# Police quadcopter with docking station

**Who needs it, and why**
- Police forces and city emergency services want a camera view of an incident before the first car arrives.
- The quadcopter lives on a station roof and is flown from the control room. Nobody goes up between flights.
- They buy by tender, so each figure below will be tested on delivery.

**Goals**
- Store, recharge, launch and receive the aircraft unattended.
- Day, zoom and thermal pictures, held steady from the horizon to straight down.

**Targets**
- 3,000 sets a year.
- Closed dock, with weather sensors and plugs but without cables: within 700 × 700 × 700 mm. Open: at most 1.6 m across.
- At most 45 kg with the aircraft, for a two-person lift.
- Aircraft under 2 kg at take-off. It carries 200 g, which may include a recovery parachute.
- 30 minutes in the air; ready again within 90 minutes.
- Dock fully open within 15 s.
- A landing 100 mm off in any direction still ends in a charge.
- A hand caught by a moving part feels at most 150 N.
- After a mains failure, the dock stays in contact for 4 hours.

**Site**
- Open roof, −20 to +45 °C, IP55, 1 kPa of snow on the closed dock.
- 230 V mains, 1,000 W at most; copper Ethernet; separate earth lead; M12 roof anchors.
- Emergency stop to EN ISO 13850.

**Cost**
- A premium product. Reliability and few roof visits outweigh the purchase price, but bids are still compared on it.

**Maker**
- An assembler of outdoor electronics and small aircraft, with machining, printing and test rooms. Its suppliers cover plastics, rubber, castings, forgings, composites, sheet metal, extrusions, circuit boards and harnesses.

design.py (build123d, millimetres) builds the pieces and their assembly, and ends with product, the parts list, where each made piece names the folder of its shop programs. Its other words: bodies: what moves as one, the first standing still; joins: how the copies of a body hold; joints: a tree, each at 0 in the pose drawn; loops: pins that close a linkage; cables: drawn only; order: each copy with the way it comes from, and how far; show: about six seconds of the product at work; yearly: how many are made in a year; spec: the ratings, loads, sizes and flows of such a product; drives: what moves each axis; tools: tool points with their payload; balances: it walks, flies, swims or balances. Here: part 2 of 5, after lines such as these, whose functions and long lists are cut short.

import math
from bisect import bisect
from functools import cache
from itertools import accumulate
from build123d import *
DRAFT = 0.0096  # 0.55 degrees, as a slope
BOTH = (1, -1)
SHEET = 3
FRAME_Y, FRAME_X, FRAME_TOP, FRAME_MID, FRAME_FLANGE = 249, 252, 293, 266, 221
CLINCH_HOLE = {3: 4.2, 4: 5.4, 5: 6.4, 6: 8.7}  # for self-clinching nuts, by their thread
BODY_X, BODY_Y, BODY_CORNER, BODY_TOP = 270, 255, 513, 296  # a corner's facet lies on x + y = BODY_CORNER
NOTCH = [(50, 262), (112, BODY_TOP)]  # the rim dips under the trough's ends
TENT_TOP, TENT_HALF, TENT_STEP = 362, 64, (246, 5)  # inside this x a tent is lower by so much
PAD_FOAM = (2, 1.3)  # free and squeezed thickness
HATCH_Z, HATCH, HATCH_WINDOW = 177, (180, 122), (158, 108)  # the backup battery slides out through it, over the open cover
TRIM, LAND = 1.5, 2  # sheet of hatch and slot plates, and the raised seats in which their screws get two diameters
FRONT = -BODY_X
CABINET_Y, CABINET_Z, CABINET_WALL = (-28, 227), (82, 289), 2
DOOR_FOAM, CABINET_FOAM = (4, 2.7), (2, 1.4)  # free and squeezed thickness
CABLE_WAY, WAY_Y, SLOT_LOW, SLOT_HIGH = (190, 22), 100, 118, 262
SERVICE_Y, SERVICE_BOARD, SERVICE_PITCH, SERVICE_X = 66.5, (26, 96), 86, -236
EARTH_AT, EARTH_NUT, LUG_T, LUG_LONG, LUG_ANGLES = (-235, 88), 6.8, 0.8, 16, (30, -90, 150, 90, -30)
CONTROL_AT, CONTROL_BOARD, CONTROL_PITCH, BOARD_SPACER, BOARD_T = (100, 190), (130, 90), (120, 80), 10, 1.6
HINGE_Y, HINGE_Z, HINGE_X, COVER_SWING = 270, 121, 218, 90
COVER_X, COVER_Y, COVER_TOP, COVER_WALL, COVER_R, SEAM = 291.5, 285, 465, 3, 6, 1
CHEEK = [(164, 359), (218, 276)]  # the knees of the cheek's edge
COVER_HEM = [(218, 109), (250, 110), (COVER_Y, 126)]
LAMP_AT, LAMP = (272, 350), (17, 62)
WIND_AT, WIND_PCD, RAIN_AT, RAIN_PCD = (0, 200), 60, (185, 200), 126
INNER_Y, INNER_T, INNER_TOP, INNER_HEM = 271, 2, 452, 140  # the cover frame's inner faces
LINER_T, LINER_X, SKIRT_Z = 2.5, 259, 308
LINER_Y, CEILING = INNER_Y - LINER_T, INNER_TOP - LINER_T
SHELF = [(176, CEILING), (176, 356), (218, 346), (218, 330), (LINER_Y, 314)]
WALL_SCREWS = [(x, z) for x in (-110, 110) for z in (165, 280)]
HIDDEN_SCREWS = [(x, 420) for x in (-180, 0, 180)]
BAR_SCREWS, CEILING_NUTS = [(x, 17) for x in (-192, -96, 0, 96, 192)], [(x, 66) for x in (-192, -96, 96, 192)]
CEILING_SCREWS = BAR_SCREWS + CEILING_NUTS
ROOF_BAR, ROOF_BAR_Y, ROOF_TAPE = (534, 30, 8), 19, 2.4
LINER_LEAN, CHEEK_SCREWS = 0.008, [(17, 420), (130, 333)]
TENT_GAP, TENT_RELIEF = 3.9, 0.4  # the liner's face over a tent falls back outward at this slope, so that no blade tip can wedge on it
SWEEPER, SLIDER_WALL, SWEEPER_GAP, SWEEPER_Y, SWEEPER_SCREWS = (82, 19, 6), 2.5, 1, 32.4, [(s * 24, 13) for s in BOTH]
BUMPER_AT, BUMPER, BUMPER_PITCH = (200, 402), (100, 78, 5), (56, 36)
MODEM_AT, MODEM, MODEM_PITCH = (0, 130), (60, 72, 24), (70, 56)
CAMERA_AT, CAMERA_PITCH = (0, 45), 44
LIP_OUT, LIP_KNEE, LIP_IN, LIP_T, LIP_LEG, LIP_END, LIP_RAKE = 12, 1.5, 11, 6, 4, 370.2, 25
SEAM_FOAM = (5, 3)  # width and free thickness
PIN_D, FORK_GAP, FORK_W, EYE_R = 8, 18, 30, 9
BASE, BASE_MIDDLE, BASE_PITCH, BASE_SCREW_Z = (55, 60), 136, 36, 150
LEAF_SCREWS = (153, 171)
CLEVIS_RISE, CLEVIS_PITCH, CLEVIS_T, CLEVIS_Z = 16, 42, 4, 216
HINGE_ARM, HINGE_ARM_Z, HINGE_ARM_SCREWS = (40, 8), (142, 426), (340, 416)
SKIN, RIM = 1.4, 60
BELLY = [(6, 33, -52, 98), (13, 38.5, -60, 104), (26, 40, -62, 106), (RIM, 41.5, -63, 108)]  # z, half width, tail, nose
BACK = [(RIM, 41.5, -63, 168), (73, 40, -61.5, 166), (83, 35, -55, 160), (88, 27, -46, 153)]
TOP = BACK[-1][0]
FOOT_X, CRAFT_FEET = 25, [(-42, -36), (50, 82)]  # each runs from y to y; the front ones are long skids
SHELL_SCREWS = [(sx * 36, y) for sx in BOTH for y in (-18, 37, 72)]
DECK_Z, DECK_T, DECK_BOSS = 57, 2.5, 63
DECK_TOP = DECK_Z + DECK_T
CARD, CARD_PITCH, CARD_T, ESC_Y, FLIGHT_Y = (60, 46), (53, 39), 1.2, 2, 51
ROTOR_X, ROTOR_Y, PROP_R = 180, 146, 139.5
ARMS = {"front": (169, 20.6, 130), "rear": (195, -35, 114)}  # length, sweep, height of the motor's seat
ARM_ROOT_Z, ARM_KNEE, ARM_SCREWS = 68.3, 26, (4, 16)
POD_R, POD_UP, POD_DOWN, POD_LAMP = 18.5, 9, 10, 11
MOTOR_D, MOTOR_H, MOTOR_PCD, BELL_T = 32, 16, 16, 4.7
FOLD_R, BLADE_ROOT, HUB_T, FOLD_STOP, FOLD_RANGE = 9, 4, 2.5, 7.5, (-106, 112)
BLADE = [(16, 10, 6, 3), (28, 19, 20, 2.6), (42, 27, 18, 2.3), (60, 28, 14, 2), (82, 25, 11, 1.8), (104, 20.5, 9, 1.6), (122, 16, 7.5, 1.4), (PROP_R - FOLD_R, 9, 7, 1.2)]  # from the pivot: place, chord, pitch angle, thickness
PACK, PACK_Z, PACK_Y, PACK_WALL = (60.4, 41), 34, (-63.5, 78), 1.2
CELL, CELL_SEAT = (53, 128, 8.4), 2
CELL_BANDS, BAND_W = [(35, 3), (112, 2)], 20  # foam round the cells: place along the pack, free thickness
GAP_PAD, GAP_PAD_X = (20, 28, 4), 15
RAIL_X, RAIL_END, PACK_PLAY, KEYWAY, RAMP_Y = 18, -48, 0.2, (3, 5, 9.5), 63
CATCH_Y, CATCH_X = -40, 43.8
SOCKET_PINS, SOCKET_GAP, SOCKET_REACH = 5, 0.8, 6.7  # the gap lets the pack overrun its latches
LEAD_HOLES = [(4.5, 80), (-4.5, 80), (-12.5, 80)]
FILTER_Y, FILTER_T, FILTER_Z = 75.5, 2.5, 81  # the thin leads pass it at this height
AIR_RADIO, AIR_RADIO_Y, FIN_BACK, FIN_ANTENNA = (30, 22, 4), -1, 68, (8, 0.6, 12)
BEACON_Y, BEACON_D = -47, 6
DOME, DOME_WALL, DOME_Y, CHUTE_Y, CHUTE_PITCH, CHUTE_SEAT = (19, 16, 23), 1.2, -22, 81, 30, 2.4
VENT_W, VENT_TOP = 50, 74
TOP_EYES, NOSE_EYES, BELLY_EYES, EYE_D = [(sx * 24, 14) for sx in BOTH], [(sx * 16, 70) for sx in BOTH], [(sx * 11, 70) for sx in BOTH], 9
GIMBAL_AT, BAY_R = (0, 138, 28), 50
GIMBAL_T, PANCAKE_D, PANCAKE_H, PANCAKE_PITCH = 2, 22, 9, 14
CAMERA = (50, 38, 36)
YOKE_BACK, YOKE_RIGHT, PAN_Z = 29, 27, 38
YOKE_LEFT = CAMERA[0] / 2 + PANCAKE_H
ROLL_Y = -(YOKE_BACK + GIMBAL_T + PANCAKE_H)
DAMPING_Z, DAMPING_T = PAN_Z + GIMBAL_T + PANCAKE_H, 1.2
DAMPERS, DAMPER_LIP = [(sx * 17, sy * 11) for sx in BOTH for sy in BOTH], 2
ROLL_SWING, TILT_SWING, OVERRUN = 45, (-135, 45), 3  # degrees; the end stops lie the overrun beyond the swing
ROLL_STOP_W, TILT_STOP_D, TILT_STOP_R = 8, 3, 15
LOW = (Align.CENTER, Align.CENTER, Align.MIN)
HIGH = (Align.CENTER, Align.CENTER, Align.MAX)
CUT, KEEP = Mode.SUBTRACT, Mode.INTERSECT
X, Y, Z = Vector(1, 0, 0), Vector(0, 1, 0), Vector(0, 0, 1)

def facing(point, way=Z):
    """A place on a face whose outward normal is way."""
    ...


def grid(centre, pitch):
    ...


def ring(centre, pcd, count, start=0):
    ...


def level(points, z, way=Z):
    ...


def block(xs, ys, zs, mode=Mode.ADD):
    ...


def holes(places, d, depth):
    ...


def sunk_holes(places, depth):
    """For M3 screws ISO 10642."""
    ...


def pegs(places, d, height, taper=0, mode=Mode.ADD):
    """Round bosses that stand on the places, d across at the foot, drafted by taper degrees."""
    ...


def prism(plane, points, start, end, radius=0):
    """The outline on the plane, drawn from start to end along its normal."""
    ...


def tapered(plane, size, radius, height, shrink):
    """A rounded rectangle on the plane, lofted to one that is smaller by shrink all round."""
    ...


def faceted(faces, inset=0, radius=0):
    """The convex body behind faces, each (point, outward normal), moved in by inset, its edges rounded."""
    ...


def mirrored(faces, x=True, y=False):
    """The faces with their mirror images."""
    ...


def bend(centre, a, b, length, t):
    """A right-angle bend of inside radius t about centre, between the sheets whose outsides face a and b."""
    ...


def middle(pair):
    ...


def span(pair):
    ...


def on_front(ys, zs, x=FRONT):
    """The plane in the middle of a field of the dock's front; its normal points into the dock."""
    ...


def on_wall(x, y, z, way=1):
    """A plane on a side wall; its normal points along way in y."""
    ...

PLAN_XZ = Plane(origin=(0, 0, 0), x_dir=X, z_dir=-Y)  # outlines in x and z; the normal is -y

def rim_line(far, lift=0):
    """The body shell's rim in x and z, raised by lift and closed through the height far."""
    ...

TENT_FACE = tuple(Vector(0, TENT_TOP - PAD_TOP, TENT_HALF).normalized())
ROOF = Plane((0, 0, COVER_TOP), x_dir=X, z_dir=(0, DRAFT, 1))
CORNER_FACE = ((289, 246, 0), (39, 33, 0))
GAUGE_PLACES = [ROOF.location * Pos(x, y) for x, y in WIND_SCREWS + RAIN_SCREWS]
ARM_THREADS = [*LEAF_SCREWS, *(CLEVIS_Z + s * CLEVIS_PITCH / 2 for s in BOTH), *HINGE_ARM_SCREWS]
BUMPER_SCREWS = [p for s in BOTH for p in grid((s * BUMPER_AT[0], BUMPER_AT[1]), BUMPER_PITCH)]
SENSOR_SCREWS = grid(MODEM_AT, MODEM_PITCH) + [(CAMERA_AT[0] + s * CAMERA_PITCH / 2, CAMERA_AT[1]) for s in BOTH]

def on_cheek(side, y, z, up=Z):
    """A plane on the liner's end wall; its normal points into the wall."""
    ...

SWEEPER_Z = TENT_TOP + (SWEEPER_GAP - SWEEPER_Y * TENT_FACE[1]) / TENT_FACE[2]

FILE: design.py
SWEEPERS = {s: on_cheek(s, SWEEPER_Y, SWEEPER_Z, TENT_FACE).location for s in BOTH}
CHEEKS = {s: on_cheek(s, 0, CEILING) for s in BOTH}
SWEEPER_HOLES = {s: [SWEEPERS[s] * p for p in level(SWEEPER_SCREWS, 0, -Z)] for s in BOTH}
CHEEK_HOLES = {s: [on_cheek(s, y, z).location * facing((0, 0, 0), -Z) for y, z in CHEEK_SCREWS] for s in BOTH}
END_HOLES = [p for s in BOTH for p in SWEEPER_HOLES[s] + CHEEK_HOLES[s]]


@cache
def cover_body(inset):
    """The cover as a solid that runs on past its seam and hem."""
    a, b, c = Vector(282, 215, 463), Vector(226, 277, 462.3), Vector(289, 246, 402)
    faces = [((0, 0, COVER_TOP), (0, DRAFT, 1)), ((COVER_X, 0, 0), (1, DRAFT, 0)), ((0, COVER_Y, 0), (0, 1, 0)),
             ((COVER_X, 0, 454), (11, 0.18, 7.5)), ((0, COVER_Y, 453), (0, 9.3, 8)), CORNER_FACE, (tuple(a), tuple((b - a).cross(c - a) * -1)),
             ((0, -40, 0), (0, -1, 0)), ((0, 0, 60), (0, 0, -1))]
    return faceted(mirrored(faces), inset, COVER_R - inset)


def cheek_cut(start=-400, end=400):
    """What lies outside the cheeks' edge: the room that the body takes when the cover is shut."""
    (y0, z0), (y1, z1) = CHEEK
    return prism(Plane.YZ, [(-90, z0 + (y0 + 90) * 0.012), (y0, z0), (y1, z1), (y1, 20), (-90, 20)], start, end, 14)


def lamp_window(side, less=0):
    """The window in a corner facet, drawn along the pull."""
    return tapered(on_wall(side * LAMP_AT[0], COVER_Y, LAMP_AT[1], -1), (LAMP[0] + 0.9 - 2 * less, LAMP[1] + 0.9 - 2 * less), 4.5, 45, 0.9)


@cache
def make_right_cover():
    with BuildPart() as cover:
        add(cover_body(0))
        add(cover_body(COVER_WALL), mode=CUT)
        add(prism(Plane.YZ, [(SEAM, 107), *COVER_HEM, (COVER_Y + 35, 142), (COVER_Y + 35, 500), (SEAM, 500)], -400, 400), mode=KEEP)
        add(cheek_cut(), mode=CUT)
        add([lamp_window(s) for s in BOTH], mode=CUT)
        seat = INNER_Y + INNER_T
        pegs([facing((x, COVER_Y - COVER_WALL, z), -Y) for x, z in WALL_SCREWS + HIDDEN_SCREWS], 7.4, COVER_Y - COVER_WALL - seat, 1)
        holes([facing((x, seat, z), -Y) for x, z in WALL_SCREWS + HIDDEN_SCREWS], 2.8, 9.6)
    return cover.part


def make_left_cover():
    with BuildPart() as cover:
        add(make_right_cover())
        holes(GAUGE_PLACES, 3.4, COVER_WALL)
        holes([ROOF.location * Pos(*p) for p in (WIND_AT, RAIN_AT)], 16, COVER_WALL)
    return cover.part


def make_lamp_lens():
    """Fills its window flush; it is symmetric, so that turned over it fits the other corner."""
    with BuildPart() as lens:
        add(lamp_window(1, 0.2))  # room for the sealant
        add(faceted([CORNER_FACE]), mode=KEEP)
        add(faceted([CORNER_FACE], COVER_WALL), mode=CUT)
    return lens.part


def make_cover_frame():
    t, knee = INNER_T, INNER_TOP - INNER_T
    half = [(245, INNER_HEM), (245, 265), (233, 290), (233, 432), (205, 440), (205, knee)]
    with BuildPart() as frame:
        add(prism(PLAN_XZ, half + [(-x, z) for x, z in half[::-1]], -INNER_Y - t, -INNER_Y))
        add(bend((0, INNER_Y - t, knee), Y, Z, 410, t))
        block((-205, 205), (57, INNER_Y - t), (INNER_TOP, INNER_TOP + t))
        with BuildSketch(on_wall(0, INNER_Y + t, 0, -1)):
            with Locations((0, 222)):
                RectangleRounded(180, 110, 12)
            with Locations((-88, 350), (88, 350)):
                RectangleRounded(150, 90, 12)
            with Locations(*[(s * HINGE_X, z) for s in BOTH for z in ARM_THREADS]):
                Circle(2.75)
            with Locations(*WALL_SCREWS, *HIDDEN_SCREWS):
                Circle(2)
        extrude(amount=t, mode=CUT)
        with BuildSketch(Plane.XY.offset(INNER_TOP)):
            with Locations((0, 160)):
                RectangleRounded(190, 156, 12)
            with Locations((-160, 160), (160, 160)):
                RectangleRounded(56, 156, 12)
        extrude(amount=t, mode=CUT)
        holes(level(CEILING_NUTS, INNER_TOP + t), CLINCH_HOLE[3], t)
    return frame.part


def make_hinge_arm():
    """Lies behind the cover frame and carries the cover's weight to hinge leaf and clevis."""
    wide, thick = HINGE_ARM
    with BuildPart() as arm:
        block((-wide / 2, wide / 2), (0, thick), HINGE_ARM_Z)
        holes([facing((0, 0, z), -Y) for z in ARM_THREADS], 5, thick)  # M5
    return arm.part


def make_roof_bar():
    """Carries the roof's free edge along the seam, from one cheek plate to the other"""
    with BuildPart() as bar:
        with Locations((0, ROOF_BAR_Y, 0)):
            Box(*ROOF_BAR, align=LOW)
        holes(level(BAR_SCREWS, 0, -Z), 3, ROOF_BAR[2])  # M3
    return bar.part


def make_cheek_plate():
    """Lies behind the liner's end wall: it props the roof bar and holds the sweeper's nuts"""
    spots = [CHEEKS[1].to_local_coords(p.position) for p in SWEEPER_HOLES[1] + CHEEK_HOLES[1]]
    outline = [(6, 368.5), (62, 320.5), (140, 320.5), (140, 345), (34, INNER_TOP - 0.1), (6, INNER_TOP - 0.1)]
    with BuildPart() as plate:
        add(prism(Plane.XY, [(y, z - CEILING) for y, z in outline], 0, INNER_T, 2))
        holes(level([(p.X, p.Y) for p in spots], INNER_T), CLINCH_HOLE[3], INNER_T)
    return plate.part


def shelf_line(grow):
    """The liner's stepped section, moved out by grow."""
    points = [(-60, CEILING), *SHELF, (LINER_Y, 40)]
    ways = [Vector(a[1] - b[1], b[0] - a[0]).normalized() for a, b in zip(points, points[1:])]
    shifts = [ways[0], *((a + b) / (1 + a.dot(b)) for a, b in zip(ways, ways[1:])), ways[-1]]
    return [(y + s.X * grow, z + s.Y * grow) for (y, z), s in zip(points, shifts)] + [(-60, 40)]


@cache
def liner_room(grow):
    """All that lies on the liner's open side. The liner is drawn from its mould half way between y and z, so only its ends need draft."""
    ends = [((LINER_X, 0, CEILING), (1, LINER_LEAN, LINER_LEAN))]
    lining = [((COVER_X - COVER_WALL - LINER_T - 0.3, 0, INNER_HEM), (1, DRAFT, 0.005)), ((CORNER_FACE[0][0] - 7.9, CORNER_FACE[0][1], 0), CORNER_FACE[1]), ((0, LINER_Y, 0), (0, 1, 0))]
    band = ((LINER_X + 5, 0, SKIRT_Z), (-CHEEK[0][1] + SKIRT_Z, 0, 20))
    with BuildPart() as room:
        add(prism(Plane.YZ, shelf_line(grow), -400, 400))
        add(faceted(mirrored(ends), -grow), mode=KEEP)
        add(faceted(mirrored(lining) + [((0, 0, SKIRT_Z), (0, 0, 1))], -grow))
        for s in BOTH:
            add(faceted(mirrored(lining) + [((s * band[0][0], 0, SKIRT_Z), (s * band[1][0], 0, band[1][2]))], -grow))
            add(faceted(mirrored(lining) + [((s * LINER_X, 0, TENT_TOP + TENT_GAP / TENT_FACE[2]), (-s * TENT_RELIEF, *TENT_FACE[1:]))], -grow))
        add(faceted([((0, SEAM, 0), (0, 1, 0))], -grow))
    return room.part


def liner_cuts():
    """The lining's edge along the cheeks, and the notches for hinge leaves and clevis."""
    notches = [(s * HINGE_X, 36, CLEVIS_Z + 31) for s in BOTH]
    trims = [faceted([((0, CHEEK[0][0], CHEEK[0][1] - 2), (0, 0.012, 1)), ((0, *CHEEK[0]), (0, CHEEK[0][1] - CHEEK[1][1], CHEEK[1][0] - CHEEK[0][0])), ((0, CHEEK[1][0], 0), (0, 1, 0)),
                      ((s * (LINER_X + 5), 0, SKIRT_Z), (s * (SKIRT_Z - CHEEK[0][1]), 0, 20))]) for s in BOTH]
    return trims + [prism(PLAN_XZ, [(x - w / 2 - 1, 100), (x + w / 2 + 1, 100), (x + w / 2 - 1.5, top), (x - w / 2 + 1.5, top)], -400, -260) for x, w, top in notches]


LINER_RIDGE = (0, SHELF[0][0] + LINER_T - 1.4, INNER_TOP - 1.4)  # a flat for the sprue


@cache
def liner_moulding():
    with BuildPart() as liner:
        add(cover_body(COVER_WALL + 0.3))
        block((-400, 400), (SEAM, 400), (INNER_HEM, 500), KEEP)
        add(liner_room(LINER_T), mode=KEEP)
        add(liner_room(0), mode=CUT)
        split(bisect_by=Plane(LINER_RIDGE, z_dir=(0, 1, 1)), keep=Keep.BOTTOM)
        for cut in liner_cuts():
            add(cut, mode=CUT)
    return liner.part


@cache
def make_left_liner():
    with BuildPart() as liner:
        add(liner_moulding())
        holes([facing((x, LINER_Y, z), -Y) for x, z in WALL_SCREWS], 4, LINER_T)
        holes(level(CEILING_SCREWS, CEILING, -Z) + END_HOLES, 3.4, LINER_T)
        holes([facing((x, SHELF[0][0], z), -Y) for x, z in BUMPER_SCREWS], 3.4, LINER_T)
    return liner.part


def make_right_liner():
    with BuildPart() as liner:
        add(make_left_liner())
        holes(level(SENSOR_SCREWS, CEILING, -Z), 3.4, LINER_T)
        holes(level([MODEM_AT, CAMERA_AT], CEILING, -Z), 10, LINER_T)
    return liner.part


INSULATION = (280, 86, 78)


def make_insulation():
    with BuildPart() as foam:
        Box(*INSULATION, align=(Align.CENTER, Align.MIN, Align.MIN))
    return foam.part


def make_seam_lip():
    """Glued into the right liner, which shuts first and opens last; the left one closes over its tapered edge. Its raked ends pass the blades aside."""
    x = LINER_X - 0.3
    with BuildPart() as lip:
        for y, less in ((LIP_IN, 0), (LIP_KNEE, 0), (-LIP_OUT, 2)):
            with BuildSketch(on_wall(0, y, 0, -1)) as outline:
                with Locations((0, LIP_END - 20)):
                    Rectangle(2 * (x - less), CEILING - less - LIP_END + 20, align=(Align.CENTER, Align.MIN))
                fillet(outline.vertices().group_by(Axis.Y)[-1], 8 - less)
        loft(ruled=True)
        add(prism(PLAN_XZ, [(LIP_LEG - x, LIP_END - 40), (x - LIP_LEG, LIP_END - 40), (x - LIP_LEG, CEILING - LIP_T), (LIP_LEG - x, CEILING - LIP_T)], -20, 20, 3), mode=CUT)
        block((-300, 300), (-20, 20), (LIP_END - 30, LIP_END), CUT)
        split(bisect_by=Plane((0, LIP_KNEE, LIP_END), z_dir=(0, LIP_RAKE, LIP_OUT + LIP_KNEE)))
    return lip.part


def bumper_hollow():
    with BuildPart() as hollow:
        add(tapered(Plane.XY, (BUMPER[0] - 10, BUMPER[1] - 10), 7, BUMPER[2] - SLIDER_WALL, 6))
        pegs(level([(0, 0)], 0), 3, BUMPER[2], -2, CUT)
        pegs(level(grid((0, 0), BUMPER_PITCH), 0), 8, BUMPER[2], -2, CUT)
    return hollow.part


def make_bumper():
    """A slippery pad. As the cover shuts, blade tips slide on it, and it pushes the aircraft along the trough by a motor pod, onto the coil."""
    with BuildPart() as bumper:
        add(tapered(Plane.XY, BUMPER[:2], 12, 1.2, 0.05))
        add(tapered(Plane.XY.offset(1.2), (BUMPER[0] - 0.1, BUMPER[1] - 0.1), 11.95, BUMPER[2] - 1.2, 9))
        add(bumper_hollow(), mode=CUT)
        sunk_holes(level(grid((0, 0), BUMPER_PITCH), BUMPER[2]), BUMPER[2])
    return bumper.part


def sweeper_hollow():
    length, wide, t = SWEEPER
    end, low, high = length / 2 - SLIDER_WALL, t, wide - SLIDER_WALL
    with BuildPart() as hollow:
        with BuildSketch():
            Polygon((end + 3, low), (end - 8, high), (8 - end, high), (-end - 3, low), align=None)
        extrude(amount=SLIDER_WALL - t, taper=2)
        pegs(level(SWEEPER_SCREWS, 0, -Z), 8, t, -2, CUT)
    return hollow.part


def make_sweeper():
    """Its back lies on z = 0, its bevelled edge along x. A blade that sticks out of the dock leans on that edge and is folded in by it."""
    length, wide, t = SWEEPER
    (_, s, c), end, lean = TENT_FACE, length / 2, 0.03
    faces = [((0, 0, 0), (0, 0, 1)), ((0, 0, -t), (0, 0, -1)), ((0, wide, -t), (0, 1, lean)), ((0, 0, -t), (0, -1, lean)), ((0, 0, 0.8 - t), (0, -1, 0.58)),
             ((end, 0, -t), (c, -s, lean)), ((end + 7.4 * s, 7.4 * c, -t), (s, c, lean))]
    with BuildPart() as sweeper:
        add(faceted(mirrored(faces)))
        add(sweeper_hollow(), mode=CUT)
        sunk_holes(level(SWEEPER_SCREWS, -t, -Z), t)
    return sweeper.part


# ======== Hinges


def lug(x0, x1, foot, rise, root):
    """A drafted cheek between x0 and x1 that stands on z = foot and carries an eye at z = rise."""
    lean = 0.03
    with BuildPart() as cheek:
        with BuildSketch(Plane.YZ):
            with BuildLine():
                a = math.radians(10)
                touch = (EYE_R * math.cos(a), rise + EYE_R * math.sin(a))
                Polyline(touch, (root, foot), (-root, foot), (-touch[0], touch[1]))
                ThreePointArc((-touch[0], touch[1]), (0, rise + EYE_R), touch)
            make_face()
        extrude(amount=40, both=True)
        for x, s in ((x1, 1), (x0, -1)):  # draft, and a lead-in at the tip
            add(faceted([((x, 0, foot), (s, 0, lean)), ((x - 2 * s, 0, rise + EYE_R), (s, 0, 0.7))]), mode=KEEP)
    return cheek.part


def fork(foot, rise):
    with BuildPart() as cheeks:
        for s in BOTH:
            add(lug(*sorted((s * (FORK_GAP / 2 - 0.2), s * (FORK_W / 2 + 0.15))), foot, rise, 12))
    return cheeks.part


BASE_RISE, BASE_T, BASE_HOLES = HINGE_Y - FRAME_Y, 5, [(s * BASE_PITCH / 2, HINGE_Z - BASE_SCREW_Z) for s in BOTH]


def hinge_base_casting():
    """Stands on z = 0, the side frame's face; y is down the wall."""
    with BuildPart() as base:
        add(tapered(Plane((0, HINGE_Z - BASE_MIDDLE, 0)), BASE, 3, BASE_T, 0.25))
        add(fork(BASE_T, BASE_RISE))
        fillet([e for w in base.faces().filter_by(Axis.Z).sort_by(Axis.Z)[-1].inner_wires() for e in w.edges()], 0.6)
    return base.part


def make_hinge_base():
    with BuildPart() as base:
        add(hinge_base_casting())
        holes([facing((FORK_W, 0, BASE_RISE), X)], PIN_D, 2 * FORK_W)
        holes(level(BASE_HOLES, BASE_T), 5.5, BASE_T)
    return base.part


LEAF_T, LEAF_FACE, KNUCKLE, BUSH_D = 7, INNER_Y - HINGE_Y, FORK_GAP - 2.2, 10


def leaf_core(reach):
    """The drafted pin that cores the eye; it reaches so far to +x."""
    with BuildPart() as pin:
        pegs([facing((-KNUCKLE / 2, 0, 0), X)], BUSH_D - 2.2, KNUCKLE / 2 + reach, -2.8)
    return pin.part


def hinge_leaf_casting():
    """About its pin, as it stands in the shut cover; its die parts through the pin."""
    face, top = LEAF_FACE, LEAF_SCREWS[-1] - HINGE_Z + 9
    with BuildPart() as leaf:
        with BuildSketch(Plane.YZ):
            Circle(EYE_R)
            Polygon((face, 0), (face, top), (face - LEAF_T, top), (face - LEAF_T, 20), (-7, 0), align=None)
        extrude(amount=KNUCKLE / 2, both=True)
        add(faceted(mirrored([((KNUCKLE / 2, 0, 0), (1, s * 0.03, 0)) for s in BOTH] + [((0, face, top), (0, -0.05, 1))])), mode=KEEP)
        add(leaf_core(KNUCKLE / 2), mode=CUT)
    return leaf.part


def make_hinge_leaf():
    with BuildPart() as leaf:
        add(hinge_leaf_casting())
        holes([facing((KNUCKLE / 2, 0, 0), X)], BUSH_D, KNUCKLE)  # H7 seat of the bushes
        holes([facing((0, LEAF_FACE, z - HINGE_Z), Y) for z in LEAF_SCREWS], 5.5, LEAF_T)
    return leaf.part


CLEVIS_SCREWS = [(0, s * CLEVIS_PITCH / 2) for s in BOTH]


def clevis_casting():
    with BuildPart() as clevis:
        add(tapered(Plane.XY, (FORK_W + 2, CLEVIS_PITCH + 14), 4, CLEVIS_T, 0.2))
        add(fork(CLEVIS_T, CLEVIS_RISE))
        fillet([e for w in clevis.faces().filter_by(Axis.Z).sort_by(Axis.Z)[-1].inner_wires() for e in w.edges()], 0.6)
    return clevis.part


def make_clevis():
    with BuildPart() as clevis:
        add(clevis_casting())
        holes([facing((FORK_W, 0, CLEVIS_RISE), X)], PIN_D, 2 * FORK_W)
        holes(level(CLEVIS_SCREWS, CLEVIS_T), 5.5, CLEVIS_T)
    return clevis.part


PIN_GRIP, PIN_GROOVE, PIN_TAIL, PIN_HEAD, PIN_SHANK = FORK_W + 0.3, (7, 0.95), 2.5, (12, 2.5), PIN_D - 0.06


def make_pin():
    """Its groove takes an E-clip DIN 6799 7."""
    r, end = PIN_SHANK / 2, -PIN_GRIP - PIN_GROOVE[1] - PIN_TAIL
    with BuildPart() as pin:
        with BuildSketch(Plane.XZ):
            Polygon((0, end), (r - 0.6, end), (r, end + 0.6), (r, -PIN_GRIP - PIN_GROOVE[1]), (PIN_GROOVE[0] / 2, -PIN_GRIP - PIN_GROOVE[1]), (PIN_GROOVE[0] / 2, -PIN_GRIP), (r, -PIN_GRIP),
                    (r, 0), (PIN_HEAD[0] / 2, 0), (PIN_HEAD[0] / 2, PIN_HEAD[1] - 0.5), (PIN_HEAD[0] / 2 - 0.5, PIN_HEAD[1]), (0, PIN_HEAD[1]), align=None)
        revolve(axis=Axis.Z)
    return pin.part


def board(size, pitch, hole, t):
    with BuildPart() as card:
        with BuildSketch():
            RectangleRounded(*size, 2)
            with Locations(*set(grid((0, 0), pitch))):
                Circle(hole / 2, mode=CUT)
        extrude(amount=t)
    return card.part


def make_control_board():
    return board(CONTROL_BOARD, CONTROL_PITCH, 3.2, BOARD_T)


def make_service_board():
    return board(SERVICE_BOARD, (0, SERVICE_PITCH), 3.2, BOARD_T)


# ======== Aircraft: shells, deck and arms


def hull(rows, inset, nose):
    """A smooth body through plan outlines (z, half width, tail, nose); nose cuts the front corners."""
    with BuildPart() as body:
        for z, half, y0, y1 in rows:
            w, a, b = half - inset, y0 + inset, y1 - inset
            side = [(w, a), (w, b - 1.7 * nose), (w - nose, b)] if nose else [(w, a), (w, b)]
            with BuildSketch(Plane.XY.offset(z)) as outline:
                Polygon(*side, *[(-x, y) for x, y in side[::-1]], align=None)
                fillet(outline.vertices(), 9.5 - inset)
        loft()
    return body.part


def bay(grow, mode):
    """The round recess in which the gimbal turns."""
    with Locations((0, GIMBAL_AT[1], 0)):
        Cone(BAY_R + 1.2 + grow, BAY_R - 0.2 + grow, RIM + 10, align=LOW, mode=mode)


@cache
def belly_body(inset):
    rows = [(BELLY[0][0] + inset, *BELLY[0][1:]), (BELLY[1][0] + inset / 2, *BELLY[1][1:]), *BELLY[2:]]
    with BuildPart() as body:
        for pair in zip(rows, rows[1:]):
            add(hull(pair, inset, 0))
        bay(inset, CUT)
        for x, ys in ((s * FOOT_X, ys) for s in BOTH for ys in CRAFT_FEET):
            for z, r in ((0, 4), (BELLY[0][0] + 0.5, 6.5)):
                with BuildSketch(Plane((x, middle(ys), z + inset))):
                    SlotCenterToCenter(span(ys), 2 * (r - inset), rotation=90)
            loft()
    return body.part


def pack_half(size, y):
    """From the battery's middle to a guide that it slides on at y; size is its width or its height."""
    return size / 2 - DRAFT * (y - PACK_Y[0]) + PACK_PLAY


def rib(start, end, z0, z1, thick=1.3):
    """A drafted wall between two points of the plan, growing from z0 to z1."""
    run, rise = Vector(end) - Vector(start), z1 - z0
    return tapered(Plane(Vector(start) + run / 2 + Z * z0, x_dir=run, z_dir=Z * rise), (run.length, thick), 0.45, abs(rise), abs(rise) * DRAFT)


def pack_guides():
    """Rails that follow the battery's taper, a funnel for its nose, and a key that stops it short of the contacts if it is upside down"""
    with BuildPart() as guides:
        add([rib((s * RAIL_X, RAIL_END), (s * RAIL_X, PACK_Y[1]), 6.5, 16) for s in BOTH])
        split(bisect_by=Plane((0, 0, PACK_Z - pack_half(PACK[1], 0)), z_dir=(0, -DRAFT, 1)), keep=Keep.BOTTOM)
        add(rib((RAIL_X, PACK_Y[1] - KEYWAY[2] + 1), (RAIL_X, PACK_Y[1] + 1), 6.5, PACK_Z - PACK[1] / 2 + KEYWAY[1] - 0.6, 1.6))
        add([rib((s * 39.5, 44), (s * (pack_half(PACK[0], 66) + 0.2), 66), 1, 30, 1.5) for s in BOTH])
        add(belly_body(SKIN / 2), mode=KEEP)
    return guides.part


def pack_opening():
    """The notch in the tail through which the battery slides."""
    x, z = PACK[0] / 2 + 1, PACK_Z - PACK[1] / 2 - 1
    notch = prism(PLAN_XZ, [(-x, z), (x, z), (x + 0.5, RIM + 10), (-x - 0.5, RIM + 10)], 50, 90)
    return notch.fillet(5.5, notch.edges().filter_by(Axis.Y).group_by(Axis.Z)[0])


def screw_wells(grow):
    with BuildPart() as wells:
        pegs(level(SHELL_SCREWS, DECK_Z - SKIN + grow, -Z), 4.8 + 2 * grow, DECK_Z, -0.55)
    return wells.part


def make_lower_shell():
    with BuildPart() as room:
        add(belly_body(SKIN))
        add(screw_wells(SKIN), mode=CUT)
    with BuildPart() as shell:
        add(belly_body(0))
        for s in BOTH:  # catches for the battery latches
            add(prism(PLAN_XZ, [(s * 39.6, 24), (s * (CATCH_X - 0.5), 28), (s * (CATCH_X - 0.1), RIM), (s * 40.8, RIM)], -CATCH_Y, 2.5 - CATCH_Y))
        add(room.part, mode=CUT)
        add(screw_wells(0), mode=CUT)
        add(pack_opening(), mode=CUT)
        add(pack_guides())
        for s in BOTH:  # buttresses behind the battery socket
            add(rib((s * 6, PACK_Y[1] + SOCKET_GAP + 5), (s * 6, PACK_Y[1] + 9.2), BELLY[0][0] + 1, 39, 1.6))
        holes(level([(s * FOOT_X, middle(ys)) for s in BOTH for ys in CRAFT_FEET], SKIN) + level([(0, -35), (0, 72)], BELLY[0][0] + SKIN), 2, SKIN)  # drains
        holes(level(SHELL_SCREWS, DECK_Z), 2.5, SKIN)
        holes(level(BELLY_EYES, BELLY[0][0] + SKIN), EYE_D + 0.1, SKIN)
    return shell.part


def arm_place(kind, side):
    """An arm runs along its own x, from its root to the motor."""
    length, sweep, _ = ARMS[kind]
    pod = Pos(side * ROTOR_X, math.copysign(ROTOR_Y, sweep), 0)
    return pod * Rot(0, 0, sweep if side > 0 else 180 - sweep) * Pos(-length, 0, 0)


ARM_PLACES = {kind: [arm_place(kind, s) for s in BOTH] for kind in ARMS}
ROOT_PLACES = [p * Pos(s, 0, 0) for places in ARM_PLACES.values() for p in places for s in ARM_SCREWS]
CARD_SCREWS = [p for y in (ESC_Y, FLIGHT_Y) for p in grid((0, y), CARD_PITCH)]


@cache
def back_body(inset):
    rows = [(z - inset * share, half, y0, y1) for (z, half, y0, y1), share in zip(BACK, (0, 0.2, 0.6, 1))]
    return hull(rows, inset, 13)


def arm_notches():
    """Where the arms and the vent pass the upper shell's rim."""
    half = [(11.3, RIM - 10), (10.9, ARM_ROOT_Z + 4), (9.6, ARM_ROOT_Z + 7.8), (5, ARM_ROOT_Z + 9.2)]
    notch = prism(Plane.YZ, half + [(-y, z) for y, z in half[::-1]], 0, 45)
    vent = [(VENT_W / 2 + 0.5, RIM - 10), (VENT_W / 2 + 0.1, VENT_TOP + 0.1)]
    return [p * notch for places in ARM_PLACES.values() for p in places] + [prism(PLAN_XZ, vent + [(-x, z) for x, z in vent[::-1]], 57, 80)]


DAMPER_AT = [(x, GIMBAL_AT[1] + y) for x, y in DAMPERS]
DAMPER_TOP = GIMBAL_AT[2] + DAMPING_Z + DAMPING_T + DAMPER_LIP

CHUTE_SCREWS = [(s * CHUTE_PITCH / 2, CHUTE_Y) for s in BOTH]


def make_upper_shell():
    with BuildPart() as posts:
        pegs(level(SHELL_SCREWS, DECK_TOP), 4.2, 30, -0.55)
        pegs(level(DAMPER_AT, DAMPER_TOP), 4.6, 10, -1)
        add(back_body(SKIN / 2), mode=KEEP)
    with BuildPart() as shell:
        add(back_body(0))
        add(back_body(SKIN), mode=CUT)
        add(posts.part)
        pegs(level(SHELL_SCREWS, DECK_TOP), 4.2, RIM - DECK_TOP, -0.55)
        add(tapered(Plane((0, CHUTE_Y, TOP - 1), x_dir=X, z_dir=-Z), (CHUTE_PITCH + 16, 24), 6, CHUTE_SEAT - 1, 1.4))  # takes the parachute's pull
        add(arm_notches(), mode=CUT)
        holes(level(SHELL_SCREWS, DECK_TOP, -Z), 1.8, 10)
        holes(level(DAMPER_AT, DAMPER_TOP, -Z), 1.8, 5.2)
        holes(level(CHUTE_SCREWS, TOP), 3.4, CHUTE_SEAT)
        holes(level([(0, DOME_Y), (0, CHUTE_Y)], TOP), 6, CHUTE_SEAT)
        holes(level(TOP_EYES, TOP + 1), EYE_D + 0.1, 9)
        holes(level([(0, BEACON_Y)], TOP + 1), BEACON_D + 0.1, 6)
        holes([facing((x, 170, z), Y) for x, z in NOSE_EYES], EYE_D + 0.1, 10)
    return shell.part


def deck_casting():
    """Lies over the battery and carries arms, boards and fan."""
    half = [(30, -63), (30, -58), (39.2, -51), (39.2, 100)]
    with BuildPart() as deck:
        add(prism(Plane.XY, half + [(-x, y) for x, y in half[::-1]], DECK_Z, DECK_TOP, 1.5))
        pegs(level([GIMBAL_AT[:2]], DECK_Z), 2 * (BAY_R + 2.4), DECK_T, mode=CUT)
        with BuildSketch(Plane.XY.offset(DECK_Z)):
            with Locations((0, ESC_Y + 2)):
                RectangleRounded(40, 38, 5)
            with Locations((0, FLIGHT_Y - 5)):
                RectangleRounded(40, 26, 5)
        extrude(amount=DECK_T, mode=CUT)
        with BuildSketch(Plane.XZ.offset(59)):  # lintel for the battery's seal
            with Locations((0, DECK_Z)):
                Rectangle(59, 3, align=(Align.CENTER, Align.MAX))
            with Locations((0, PACK_Z)):
                RectangleRounded(PACK[0] + 2.4, PACK[1] + 2, 5.5, mode=CUT)
        extrude(amount=1.2)
        pegs(level(CARD_SCREWS, DECK_TOP), 4.8, DECK_BOSS - DECK_TOP, 2)
        for s in BOTH:  # ramps that keep the battery's nose down on its rails
            add(faceted([((0, 0, DECK_Z), (0, 0, 1)), ((0, 0, PACK_Z + pack_half(PACK[1], RAMP_Y) + PACK_PLAY), (0, 0, -1)), ((0, RAMP_Y - 10, DECK_Z), (0, -0.35, -1)), ((0, RAMP_Y + 4, DECK_Z), (0, 1, -0.1)),
                         *(((s * 22 + k, 0, DECK_Z), (k, 0, -0.05)) for k in BOTH)]))
    return deck.part


DECK_SCREWS = level(SHELL_SCREWS, DECK_TOP) + [p * Pos(0, 0, DECK_TOP) for p in ROOT_PLACES]
BUSH_HOLE = 5  # for a cable bush


def make_deck():
    with BuildPart() as deck:
        add(deck_casting())
        holes(level(CARD_SCREWS, DECK_BOSS), 1.8, DECK_BOSS - DECK_Z)
        holes(DECK_SCREWS, 2.5, DECK_T)
        holes(level(LEAD_HOLES, DECK_TOP), BUSH_HOLE, DECK_T)
    return deck.part


def half_section(x, half, high, mid, n):
    """Half of a superellipse across X, closed along its widest line; high < 0 gives the lower half. It leans in for draft."""
    lean = 0.03 * abs(high)
    turns = [k * math.pi / 200 for k in range(201)]
    rise = [abs(math.sin(t)) ** (2 / n) if 0 < k < 200 else 0 for k, t in enumerate(turns)]
    fine = [Vector(x, (half - lean * r) * math.copysign(abs(math.cos(t)) ** (2 / n), math.cos(t)), mid + high * r) for t, r in zip(turns, rise)]
    run = [0, *accumulate((b - a).length for a, b in zip(fine, fine[1:]))]
    spots = [(bisect(run, s := run[-1] * k / 12) - 1, s) for k in range(1, 12)]
    points = [fine[0], *(fine[i] + (fine[i + 1] - fine[i]) * ((s - run[i]) / (run[i + 1] - run[i])) for i, s in spots), fine[-1]]
    ways = [Vector(0, -lean, way * high).normalized() * (run[-1] / 12) for way in (1, -1)]
    return Wire([Edge.make_spline(points, ways, parameters=list(range(13)), scale=False), Edge.make_line(fine[-1], fine[0])])


def arm_rows(kind):
    """Place along the arm, half width, half height, height of the parting, fullness."""
    length, _, seat = ARMS[kind]
    mid, end = seat - POD_UP, length - POD_R - 2
    rise = lambda s: ARM_ROOT_Z + (mid - ARM_ROOT_Z) * (s - ARM_KNEE) / (end - ARM_KNEE)
    return [(0, 10, 8, ARM_ROOT_Z, 3.6), (ARM_KNEE, 10.4, 8, ARM_ROOT_Z, 3.6), (52, 11, 10.5, rise(52), 2.8), (end, 8.5, 8, mid, 2.5), (length - 8, 8.5, 7, mid, 2.5)]


@cache
def arm_body(kind, side, inset):
    """The upper (1) or lower (-1) half of an arm with its motor pod; with an inset, the room in it."""
    length, _, seat = ARMS[kind]
    rows = arm_rows(kind)
    shape = [(POD_R, 0), (POD_R - 0.8, POD_UP)] if side > 0 else [(POD_R, 0), (POD_R - 0.8, 5), (POD_R - 4, POD_DOWN)]
    floor = shape[-1][1] - inset * (1.4 if side > 0 else 1)
    with BuildPart() as pod:
        with BuildSketch(Plane.XZ) as outline:
            Polygon((0, 0), *[(r - inset, side * min(z, floor)) for r, z in shape], (0, side * floor), align=None)
            fillet([v for v in outline.vertices() if v.X > 1 and abs(v.Y) > 1], (1.6 if side > 0 else 4) - inset / 2)
        revolve(axis=Axis.Z)
    with BuildPart() as body:
        add(Solid.make_loft([half_section(x, w - inset, side * (h - inset), mid, n) for x, w, h, mid, n in rows], ruled=True))
        add(Pos(length, 0, seat - POD_UP) * pod.part)
    return body.part


MOTOR_HOLES, MOTOR_LEAD = ring((0, 0), MOTOR_PCD, 3, 60), (-4.5, 8)


def fin_foot(kind):
    """Where the antenna fin leaves the arm's crown."""
    (s0, _, h0, z0, _), (s1, _, h1, z1, _) = arm_rows(kind)[2:4]
    x = ARMS[kind][0] - FIN_BACK
    return Vector(x, 0, z0 + h0 + (z1 + h1 - z0 - h0) * (x - s0) / (s1 - s0))


def fin_pocket(kind):
    """The slot in the fin that takes the antenna, open into the arm."""
    return tapered(Plane(fin_foot(kind) + (1, 0, 11.5), x_dir=X, z_dir=-Z), (FIN_ANTENNA[0] + 0.6, FIN_ANTENNA[1] + 0.3), 0.4, 17, -0.17)


def arm_top(kind):
    length, _, seat = ARMS[kind]
    fin, _, crown = fin_foot(kind)
    with BuildPart() as arm:
        add(arm_body(kind, 1, 0))
        with BuildSketch(Plane((fin, 0, crown - 4.5))):  # antenna fin
            SlotOverall(19, 3.8)
        with BuildSketch(Plane((fin + 1, 0, crown + 13))):
            SlotOverall(12, 3)
        loft()
        add(arm_body(kind, 1, SKIN), mode=CUT)
        add(fin_pocket(kind), mode=CUT)
        pegs(level([(s, 0) for s in ARM_SCREWS], ARM_ROOT_Z - 6.5), 4.2, 13.7, -0.6)
        holes(level([(s, 0) for s in ARM_SCREWS], ARM_ROOT_Z - 6.5, -Z), 1.8, 9)
        holes(level([(length + x, y) for x, y in MOTOR_HOLES], seat), 2.8, 2.5)
        holes(level([(length + MOTOR_LEAD[0], MOTOR_LEAD[1])], seat), 4, 2.5)
    return arm.part


def arm_bottom(kind):
    length, _, seat = ARMS[kind]
    with BuildPart() as arm:
        add(arm_body(kind, -1, 0))
        pegs(level([(s, 0) for s in ARM_SCREWS], DECK_TOP), 5.2, 2.6, -2)
        add(arm_body(kind, -1, SKIN), mode=CUT)
        holes(level([(s, 0) for s in ARM_SCREWS], ARM_ROOT_Z), 2.5, 12)
        holes(level([(length + POD_LAMP, 0)], seat - POD_UP - 5), 7.1, 6)
        holes(level([(length + x, y) for x, y in MOTOR_HOLES], seat - POD_UP - 5), 5, 6)  # the motor's screws pass here, and the pod drains
    return arm.part


def make_front_arm():
    return arm_top("front")


def make_front_arm_cover():
    return arm_bottom("front")


def make_rear_arm():
    return arm_top("rear")


def make_rear_arm_cover():
    return arm_bottom("rear")


def dome_body(inset):
    with BuildPart() as body:
        Cone(*(size - inset for size in DOME), align=LOW)
        fillet(body.edges().group_by(Axis.Z)[-1], 3 - inset)
    return body.part


def make_dome():
    with BuildPart() as dome:
        add(dome_body(0))
        add(dome_body(DOME_WALL), mode=CUT)
    return dome.part


def make_vent():
    """Lies flat; its slots stand upright in the tail."""
    with BuildPart() as vent:
        with BuildSketch():
            RectangleRounded(VENT_W, VENT_TOP - DECK_TOP, 0.5)
            with GridLocations(4.6, 0, 10, 1):
                RectangleRounded(2.4, 10, 0.8, mode=CUT)
        extrude(amount=3)
    return vent.part


def make_air_filter():
    """The bulkhead between the open nose and the boards: it lets the cooling air in and keeps spray out"""
    half = [(40, DECK_TOP), (40, 67), (38.6, 74), (36.5, 79), (33.5, 83), (27, TOP - SKIN + 0.2), (23, TOP - SKIN + 0.2), (22, TOP - CHUTE_SEAT + 0.2)]
    with BuildPart() as mat:
        with BuildSketch():
            Polygon(*half, *[(-x, z) for x, z in half[::-1]], align=None)
            with Locations((0, FILTER_Z)):
                SlotOverall(12, 3, mode=CUT)
            with Locations(*[(s * 19.5, ARM_ROOT_Z + 2) for s in BOTH]):  # motor leads
                Circle(2, mode=CUT)
            with Locations(*[(s * 5, DECK_TOP) for s in BOTH]):  # battery leads
                Rectangle(3, 6.6, mode=CUT)
        extrude(amount=FILTER_T)
    return mat.part


SINK, SINK_FAN = (30, 30, 9), (25, 25, 6)


def make_heat_sink():
    with BuildPart() as sink:
        Box(*SINK, align=LOW)
        with Locations((0, 0, 1.6)):
            with GridLocations(4.8, 0, 6, 1):
                Box(3.6, SINK[1], SINK[2], align=LOW, mode=CUT)
    return sink.part


def make_motor_board():
    return board(CARD, CARD_PITCH, 2.2, CARD_T)


def make_flight_board():
    return board(CARD, CARD_PITCH, 2.2, CARD_T)


# ======== Propellers

BLADE_LAND, BLADE_EYE, BLADE_ROWS = 0.8, 5.6, [(3, 7, 0, 3.2), *BLADE]


def blade_points(row):
    """A station's leading edge, trailing edge and cambered middle."""
    x, chord, angle, _ = row
    along = Vector(0, math.cos(math.radians(angle)), math.sin(math.radians(angle)))
    centre = Vector(x, -0.1 * chord, BLADE_ROOT / 2)
    return centre + along * chord / 2, centre - along * chord / 2, centre + Z * chord * 0.035


def blade(hand):
    """About its pivot, pointing along x; hand 1 turns anticlockwise."""
    sections = []
    for row in BLADE_ROWS:
        lead, trail, crown = (Vector(p.X, hand * p.Y, p.Z) for p in blade_points(row))
        land, thick = Z * BLADE_LAND / 2, Z * row[3] / 2
        sections.append(Wire([Edge.make_three_point_arc(lead + land, crown + thick, trail + land), Edge.make_line(trail + land, trail - land),
                              Edge.make_three_point_arc(trail - land, crown - thick, lead - land), Edge.make_line(lead - land, lead + land)]))
    with BuildPart() as part:
        add(Solid.make_loft(sections, ruled=True))
        with BuildSketch(Plane.XZ):
            Polygon((0, 0), (BLADE_EYE - 0.1, 0), (BLADE_EYE, BLADE_ROOT / 2), (BLADE_EYE - 0.1, BLADE_ROOT), (0, BLADE_ROOT), align=None)
        revolve(axis=Axis.Z)
        holes([facing((0, 0, BLADE_ROOT))], 5.7, BLADE_ROOT)
    return part.part


def make_left_blade():
    return blade(1)


def make_right_blade():
    return blade(-1)


FOLD_AT = [(s * FOLD_R, 0) for s in BOTH]
HUB_POST = BLADE_ROOT + 0.3


def make_adapter():
    """Its two posts stand on the motor and are the blades' pivots."""
    with BuildPart() as hub:
        with BuildSketch(Plane.XY.offset(HUB_POST)):
            SlotCenterToCenter(2 * FOLD_R, 11)
            Circle(FOLD_STOP + 2)
        extrude(amount=HUB_T)
        pegs(level([(0, s * FOLD_STOP) for s in BOTH], HUB_POST, -Z), 3, HUB_POST, 0.6)  # stops for the folding blades
        pegs(level(FOLD_AT, HUB_POST, -Z), 5.5, HUB_POST, 0.6)
        holes(level(FOLD_AT, HUB_POST + HUB_T), 3.2, HUB_POST + HUB_T)
    return hub.part


# ======== Flight battery

PACK_LONG = span(PACK_Y)
PACK_TAPER = PACK_LONG * DRAFT
CAP, CAP_DEEP, CAP_FLOOR, CAP_EAR = (70, 47), 8, 1.5, CATCH_X - 2.3
FINS, SEAL_LONG = (58, 37), 8


def contact_window():
    """The contacts look out here; its bevel leads the socket's blades in."""
    return tapered(Plane((0, 0, PACK_LONG), x_dir=X, z_dir=-Z), (24, 8), 1.5, PACK_WALL, 1)


def keyway(grow):
    """In the underside of the battery's nose, over the right rail."""
    wide, deep, long = KEYWAY
    return tapered(Plane((RAIL_X, PACK[1] / 2, PACK_LONG), x_dir=X, z_dir=-Z), (wide + 2 * grow, 2 * (deep + grow)), 0.6 + grow, long + grow, 0.12)


def make_battery_case():
    """Stands on its open end; its top looks to -y."""
    with BuildPart() as room:
        add(tapered(Plane.XY, (PACK[0] - 2 * PACK_WALL, PACK[1] - 2 * PACK_WALL), 4.5 - PACK_WALL, PACK_LONG - PACK_WALL, PACK_TAPER))
        add(keyway(PACK_WALL), mode=CUT)
    with BuildPart() as case:
        add(tapered(Plane.XY, PACK, 4.5, PACK_LONG, PACK_TAPER))
        add([room.part, contact_window(), keyway(0)], mode=CUT)
    return case.part


def make_battery_cap():
    """Lies on the face that is bonded to the case."""
    with BuildPart() as cap:
        add(tapered(Plane.XY, CAP, 9, CAP_DEEP, 2.6))
        with BuildSketch():  # ears for the latches
            RectangleRounded(2 * CAP_EAR, 22, 2)
        extrude(amount=CAP_FLOOR)
        add(tapered(Plane.XY.offset(CAP_DEEP).rotated((180, 0, 0)), (FINS[0] + 3, FINS[1] + 2), 5.5, CAP_DEEP - CAP_FLOOR, 0.4), mode=CUT)
        for s in BOTH:  # seats of the cells, and windows for the pads that lead their heat to the fins
            add(tapered(Plane((s * 3, 0, 0), x_dir=X, z_dir=-Z), (1.2, 4 * CELL[2] - 1), 0.5, CELL_SEAT, 0.05))
            add(tapered(Plane((s * GAP_PAD_X, 0, 0)), (GAP_PAD[0] + 1, GAP_PAD[1] + 1), 2, CAP_FLOOR, -0.05), mode=CUT)
        holes([facing((0, 0, CAP_FLOOR))], 3, CAP_FLOOR)  # for the button's lead
    return cap.part


def make_battery_fins():
    with BuildPart() as fins:
        add(tapered(Plane.XY, FINS, 4.5, 1.5, 0.05))
        for k in range(-6, 7):
            length = FINS[1] - 3 - 2 * max(abs(k) - 5, 0)
            for y, run in [(0, length)] if abs(k) > 1 else [(s * 13.5, 7) for s in BOTH]:
                add(tapered(Plane((k * 4.2, y, 1.5)), (1.8, run), 0.7, 5.5, 0.25))
        holes([facing((0, 0, 1.5))], 3, 1.5)
    return fins.part


def make_battery_seal():
    with BuildPart() as seal:
        with BuildSketch():
            RectangleRounded(PACK[0] + 3.2, PACK[1] + 2.7, 5.8)
            RectangleRounded(PACK[0] - 0.4, PACK[1] - 0.4, 4.3, mode=CUT)
        extrude(amount=SEAL_LONG)
    return seal.part


def make_cell_band(thick):
    """Foam tape round the stack of cells, which the case squeezes; the button's lead runs between its ends."""
    with BuildPart() as band:
        with BuildSketch():
            RectangleRounded(CELL[0] + 2 * thick, 4 * CELL[2] + 2 * thick, 4)
            Rectangle(CELL[0], 4 * CELL[2], mode=CUT)
            Rectangle(3, PACK[1], align=(Align.CENTER, Align.MAX), mode=CUT)
        extrude(amount=BAND_W / 2, both=True)
    return band.part


LATCH_H, LATCH_T, LATCH_WEB, LATCH_TAB, BARB = 20, 2.2, 1.2, 10.5, 2


def make_battery_latch():
    """The right one, seen from above. It rocks on a thin web: the hand that pinches the two tabs lifts both barbs, and pulls the pack by the tabs' ridges."""
    back, x, outer, hook = PACK_Y[0] - CAP_FLOOR, CATCH_X + 0.1, CATCH_X + 0.1 + LATCH_T, CATCH_Y
    web, end = back - 2.4, back - LATCH_TAB
    foot = [(x, web + LATCH_WEB), (39.5, web + LATCH_WEB), (39.5, back), (35.5, back), (35.5, web), (x, web)]
    tab = [(x, end), (outer + 1.5, end), (outer + 1.5, end + 1.5), (outer, end + 2.5)]
    barb = [(outer, hook + 7), (x + 1, hook + 7), (x - BARB, hook + 1.2), (x - BARB, hook), (x, hook)]
    with BuildPart() as latch:
        with BuildSketch():
            Polygon(*foot, *tab, *barb, align=None)
        extrude(amount=LATCH_H / 2, dir=Z)
        draft(latch.faces().filter_by(Plane.XY, reverse=True), Plane.XY, 0.55)
        mirror(about=Plane.XY)
    return latch.part


# ======== Gimbal, about the point where its axes meet

PANCAKE_HOLES = [(s * PANCAKE_PITCH / 2, 0) for s in BOTH]
PAN_FACE, ROLL_FACE = Pos(0, 0, DAMPING_Z) * Rot(180, 0, 0), Pos(0, ROLL_Y, 0) * Rot(-90, 0, 0)  # where each motor's stator is screwed on
TILT_FACE = Plane((-YOKE_LEFT, 0, 0), x_dir=Y, z_dir=X).location
BEARING_SEAT = 7.02  # a 683 bearing is bonded into it


def motor_holes(face, depth):
    holes([face * Pos(x, y) for x, y in PANCAKE_HOLES], 2.2, depth)
    holes([face], BUSH_HOLE, depth)


def far_face(face):
    """The rotor's face of a gimbal motor, looking back at the motor."""
    return face * Pos(0, 0, PANCAKE_H) * Rot(180, 0, 0)


def make_damping_plate():
    with BuildPart() as plate:
        with BuildSketch(Plane.XY.offset(DAMPING_Z)):
            RectangleRounded(44, 32, 5)
            with Locations(*DAMPERS):
                Circle(2.75, mode=CUT)
        extrude(amount=DAMPING_T)
        motor_holes(PAN_FACE, DAMPING_T)
    return plate.part


def make_damper():
    """A rubber grommet, about the plate's underside."""
    with BuildPart() as damper:
        with BuildSketch(Plane.XZ) as outline:
            Polygon((1.6, -DAMPER_LIP), (4, -DAMPER_LIP), (4, 0), (2.75, 0), (2.75, DAMPING_T), (4, DAMPING_T), (4, DAMPING_T + DAMPER_LIP), (1.6, DAMPING_T + DAMPER_LIP), align=None)
            fillet([v for v in outline.vertices() if v.X > 3 and not 0 <= round(v.Y, 3) <= DAMPING_T], 1)
        revolve(axis=Axis.Z)
    return damper.part


def make_pan_arm():
    t, r = GIMBAL_T, PANCAKE_D / 2 + 1
    half, stop = ROLL_STOP_W / 2, math.radians(ROLL_SWING + OVERRUN)
    drop = (PANCAKE_D / 2 + half * math.sin(stop)) / math.cos(stop)
    with BuildPart() as arm:
        block((-r, r), (ROLL_Y + t, 0), (PAN_Z, PAN_Z + t))
        pegs([facing((0, 0, PAN_Z))], 2 * r, t)
        add(bend((0, ROLL_Y + t, PAN_Z - t), -Y, Z, 2 * r, t))
        block((-r, r), (ROLL_Y - t, ROLL_Y), (0, PAN_Z - t))
        pegs([facing((0, ROLL_Y, 0), -Y)], 2 * r, t)
        block((-half, half), (ROLL_Y - t, ROLL_Y), (t - drop, 0))
        add(bend((0, ROLL_Y + t, t - drop), -Y, -Z, ROLL_STOP_W, t))
        block((-half, half), (ROLL_Y + t, -YOKE_BACK), (-drop - t, -drop))  # roll stop: the yoke's lower edge meets this tab either way
        motor_holes(far_face(PAN_FACE), t)
        motor_holes(ROLL_FACE, t)
    return arm.part


def make_yoke():
    t, r = GIMBAL_T, PANCAKE_D / 2
    with BuildPart() as yoke:
        block((t - YOKE_LEFT, YOKE_RIGHT - t), (-YOKE_BACK - t, -YOKE_BACK), (-r, r))
        for x, way in ((-YOKE_LEFT, -1), (YOKE_RIGHT, 1)):
            add(bend((x - way * t, t - YOKE_BACK, 0), X * way, -Y, 2 * r, t))
            block((x, x + way * t), (t - YOKE_BACK, 0), (-r, r))
            pegs([facing((x, 0, 0), X * way)], 2 * r, t)
        motor_holes(far_face(ROLL_FACE), t)
        motor_holes(TILT_FACE, t)
        holes([facing((YOKE_RIGHT + t, 0, 0), X)], BEARING_SEAT, t)
    return yoke.part


CAMERA_WALL, CAMERA_FACE = 1.5, (41, 27)
CAMERA_LID_X = CAMERA[0] / 2 - CAMERA_WALL


def camera_window():
    """Open toward the lid, so that the camera module slides in."""
    x, z = CAMERA_FACE[0] / 2, CAMERA_FACE[1] / 2
    return prism(PLAN_XZ, [(-x - 0.2, -z - 0.1), (40, -z - 0.7), (40, z + 0.7), (-x - 0.2, z + 0.1)], -30, -14)


def make_camera_housing():
    w, rim = CAMERA_WALL, Plane((CAMERA_LID_X, 0, 0), x_dir=Y, z_dir=-X)
    with BuildPart() as housing:
        add(tapered(rim, CAMERA[1:], 5.5, CAMERA[0] - w, 0.5))
        add(tapered(rim, (CAMERA[1] - 2 * w, CAMERA[2] - 2 * w), 5.5 - w, CAMERA[0] - 2 * w - 0.5, 0.5), mode=CUT)
        add(camera_window(), mode=CUT)
        motor_holes(far_face(TILT_FACE), w + 0.5)
    return housing.part


def make_camera_lid():
    touch = 180 - math.degrees(math.asin((PANCAKE_D + TILT_STOP_D) / 2 / TILT_STOP_R))
    stops = [Rot(math.copysign(touch - OVERRUN, end) - end, 0, 0) * facing((CAMERA[0] / 2, TILT_STOP_R, 0), X) for end in TILT_SWING]
    with BuildPart() as lid:
        add(tapered(Plane((CAMERA_LID_X, 0, 0), x_dir=Y, z_dir=X), CAMERA[1:], 5.5, CAMERA_WALL, 0.05))
        pegs([facing((CAMERA[0] / 2, 0, 0), X)], 6, 0.8, 3)
        pegs([facing((CAMERA_LID_X, 0, 0), -X)], 6, 2.5, 2)
        pegs(stops, TILT_STOP_D, YOKE_RIGHT + GIMBAL_T - CAMERA[0] / 2, 1)  # tilt stops: each meets one edge of the yoke's arm
        holes([facing((CAMERA[0] / 2 + 0.8, 0, 0), X)], 3.1, 4.8)  # the tilt pin is bonded in
    return lid.part


# ======== Standard parts


def screw(d, length, head_d, head_h, socket, button=False, point=0):
    with BuildPart() as part:
        Cylinder(head_d / 2, head_h, align=LOW)
        if button:
            chamfer(part.edges().group_by(Axis.Z)[-1], head_h * 0.7)
        with BuildSketch(Plane.XY.offset(head_h)):
            if point:
                Rectangle(socket, socket / 4)
                Rectangle(socket / 4, socket)
            else:
                RegularPolygon(socket / 2, 6, major_radius=False)
        extrude(amount=-head_h * 0.55, mode=CUT)
        Cylinder(d / 2, length - point, align=HIGH)
        if point:
            with Locations((0, 0, point - length)):
                Cone(d / 10, d / 2, point, align=HIGH)
    return part.part


def cap_screw(d, length):  # ISO 4762
    return screw(d, length, {2: 3.8, 2.5: 4.5, 3: 5.5, 4: 7}[d], d, {2: 1.5, 2.5: 2, 3: 2.5, 4: 3}[d])


def button_screw(d, length):  # ISO 7380
    return screw(d, length, {3: 5.7, 4: 7.6, 5: 9.5, 6: 10.5}[d], 0.55 * d, {3: 2, 4: 2.5, 5: 3, 6: 4}[d], True)


def sunk_screw(length):  # ISO 10642 M3
    with BuildPart() as part:
        Cone(1.5, 3.36, 1.86, align=HIGH)
        Cylinder(1.5, length, align=HIGH)
        with BuildSketch():
            RegularPolygon(1, 6, major_radius=False)
        extrude(amount=-1.1, mode=CUT)
    return part.part


def tapping_screw(d, length):
    return screw(d, length, {2.2: 4.2, 2.9: 5.5, 3.5: 6.6}[d], 0.83 * d, d, True, 0.8 * d)


def turned(steps, bore=0):
    """A stack of cylinders along z, each (diameter, from, to)."""
    with BuildPart() as part:
        for d, z0, z1 in steps:
            pegs([facing((0, 0, z0))], d, z1 - z0)
        if bore:
            Cylinder(bore / 2, 1000, mode=CUT)
    return part.part


def hexagon(flats, height, bore=0, shank=None):
    """A nut, bolt or standoff: shank is (diameter, length) under z = 0, bore (diameter, depth) from the top."""
    with BuildPart() as part:
        with BuildSketch():
            RegularPolygon(flats / 2, 6, major_radius=False)
        extrude(amount=height)
        if shank:
            Cylinder(shank[0] / 2, shank[1], align=HIGH)
        if bore:
            holes([facing((0, 0, height))], *bore)
    return part.part


def make_circlip():  # DIN 6799 7
    with BuildPart() as clip:
        Cylinder(7, 0.9, align=LOW)
        Cylinder(3.5, 2, mode=CUT)
        add(prism(Plane.XY, [(0, -2.9), (8, -3.6), (8, 3.6), (0, 2.9)], -1, 1), mode=CUT)
    return clip.part


def make_bonding_nut():
    with BuildPart() as nut:
        add(turned([(20, 0, 1.2)], 3))
        add(hexagon(5.5, 3.6, (3, 3.6)))
    return nut.part


def make_plain_bush():
    with BuildPart() as bush:
        add(turned([(BUSH_D, -6.5, 0), (15, 0, 1)], PIN_D))
        ends = bush.edges().group_by(Axis.Z)
        chamfer([ends[0].sort_by(SortBy.RADIUS)[-1], *ends[-1]], 0.5)
    return bush.part


def make_earth_lug():
    with BuildPart() as lug_:
        with BuildSketch():
            Circle(7)
            Rectangle(LUG_LONG, 4, align=(Align.MIN, Align.CENTER))
            Circle(4.2, mode=CUT)
        extrude(amount=LUG_T)
    return lug_.part


def cable_bush(t):
    return turned([(BUSH_HOLE - 0.1, -t, 0), (7, 0, 0.5)], 3.5)


def make_edge_strip():
    """Lines a cable way in the chassis."""
    length, width = CABLE_WAY
    with BuildPart() as strip:
        for grow, z0, z1, mode in ((6, -1, 0, Mode.ADD), (0, 0, SHEET, Mode.ADD), (6, SHEET, SHEET + 1, Mode.ADD), (-3, -1, SHEET + 1, CUT)):
            with BuildSketch(Plane.XY.offset(z0)):
                SlotOverall(length + grow, width + grow)
            extrude(amount=z1 - z0, mode=mode)
    return strip.part


def make_cabinet_seal():
    """Foam tape round the edge of the cabinet frame."""
    with BuildPart() as tape:
        with BuildSketch(on_front(CABINET_Y, CABINET_Z, FRONT + 0.3)):
            for grow, mode in ((CABINET_FOAM[0] - 0.1, Mode.ADD), (-0.1, CUT)):
                RectangleRounded(span(CABINET_Y) + 2 * grow, span(CABINET_Z) + 2 * grow, 8 + grow, mode=mode)
        extrude(amount=3)
    return tape.part


def make_seam_seal():
    """Foam tape on the right cover's edge: it shuts the seam at the outer skin."""
    wide, thick = SEAM_FOAM
    with BuildPart() as tape:
        add(cover_body(0.3))
        add(cover_body(0.3 + wide), mode=CUT)
        block((-400, 400), (SEAM - thick, SEAM), (TENT_TOP, 500), KEEP)
    return tape.part


def make_pad_seal():
    """Foam tape on the body shell's rim."""
    with BuildPart() as tape:
        with BuildSketch(Plane.XY.offset(NOTCH[0][1])) as band:
            Rectangle(2 * BODY_X, 2 * BODY_Y)
            chamfer(band.vertices(), BODY_X + BODY_Y - BODY_CORNER)
            offset(amount=-0.4)
            offset(amount=-3, mode=CUT)
        extrude(amount=60)
        add(rim_line(200, PAD_FOAM[0]), mode=KEEP)
        add(rim_line(200), mode=CUT)
    return tape.part


def make_hatch_seal():
    """Foam tape on the body shell, round the hatch's window."""
    with BuildPart() as tape:
        with BuildSketch():
            for grow, mode in ((3.5, Mode.ADD), (0.5, CUT)):
                RectangleRounded(HATCH_WINDOW[0] + 2 * grow, HATCH_WINDOW[1] + 2 * grow, 4 + grow, mode=mode)
        extrude(amount=LAND + 1)
    return tape.part


def housing(size, radius=3, taps=(), tap=(4, 6)):
    """A bought unit's case, standing on z = 0, with tapped holes in its underside."""
    with BuildPart() as case:
        with BuildSketch():
            RectangleRounded(*size[:2], radius)
        extrude(amount=size[2])
        if taps:
            holes(level(taps, 0, -Z), *tap)
    return case.part
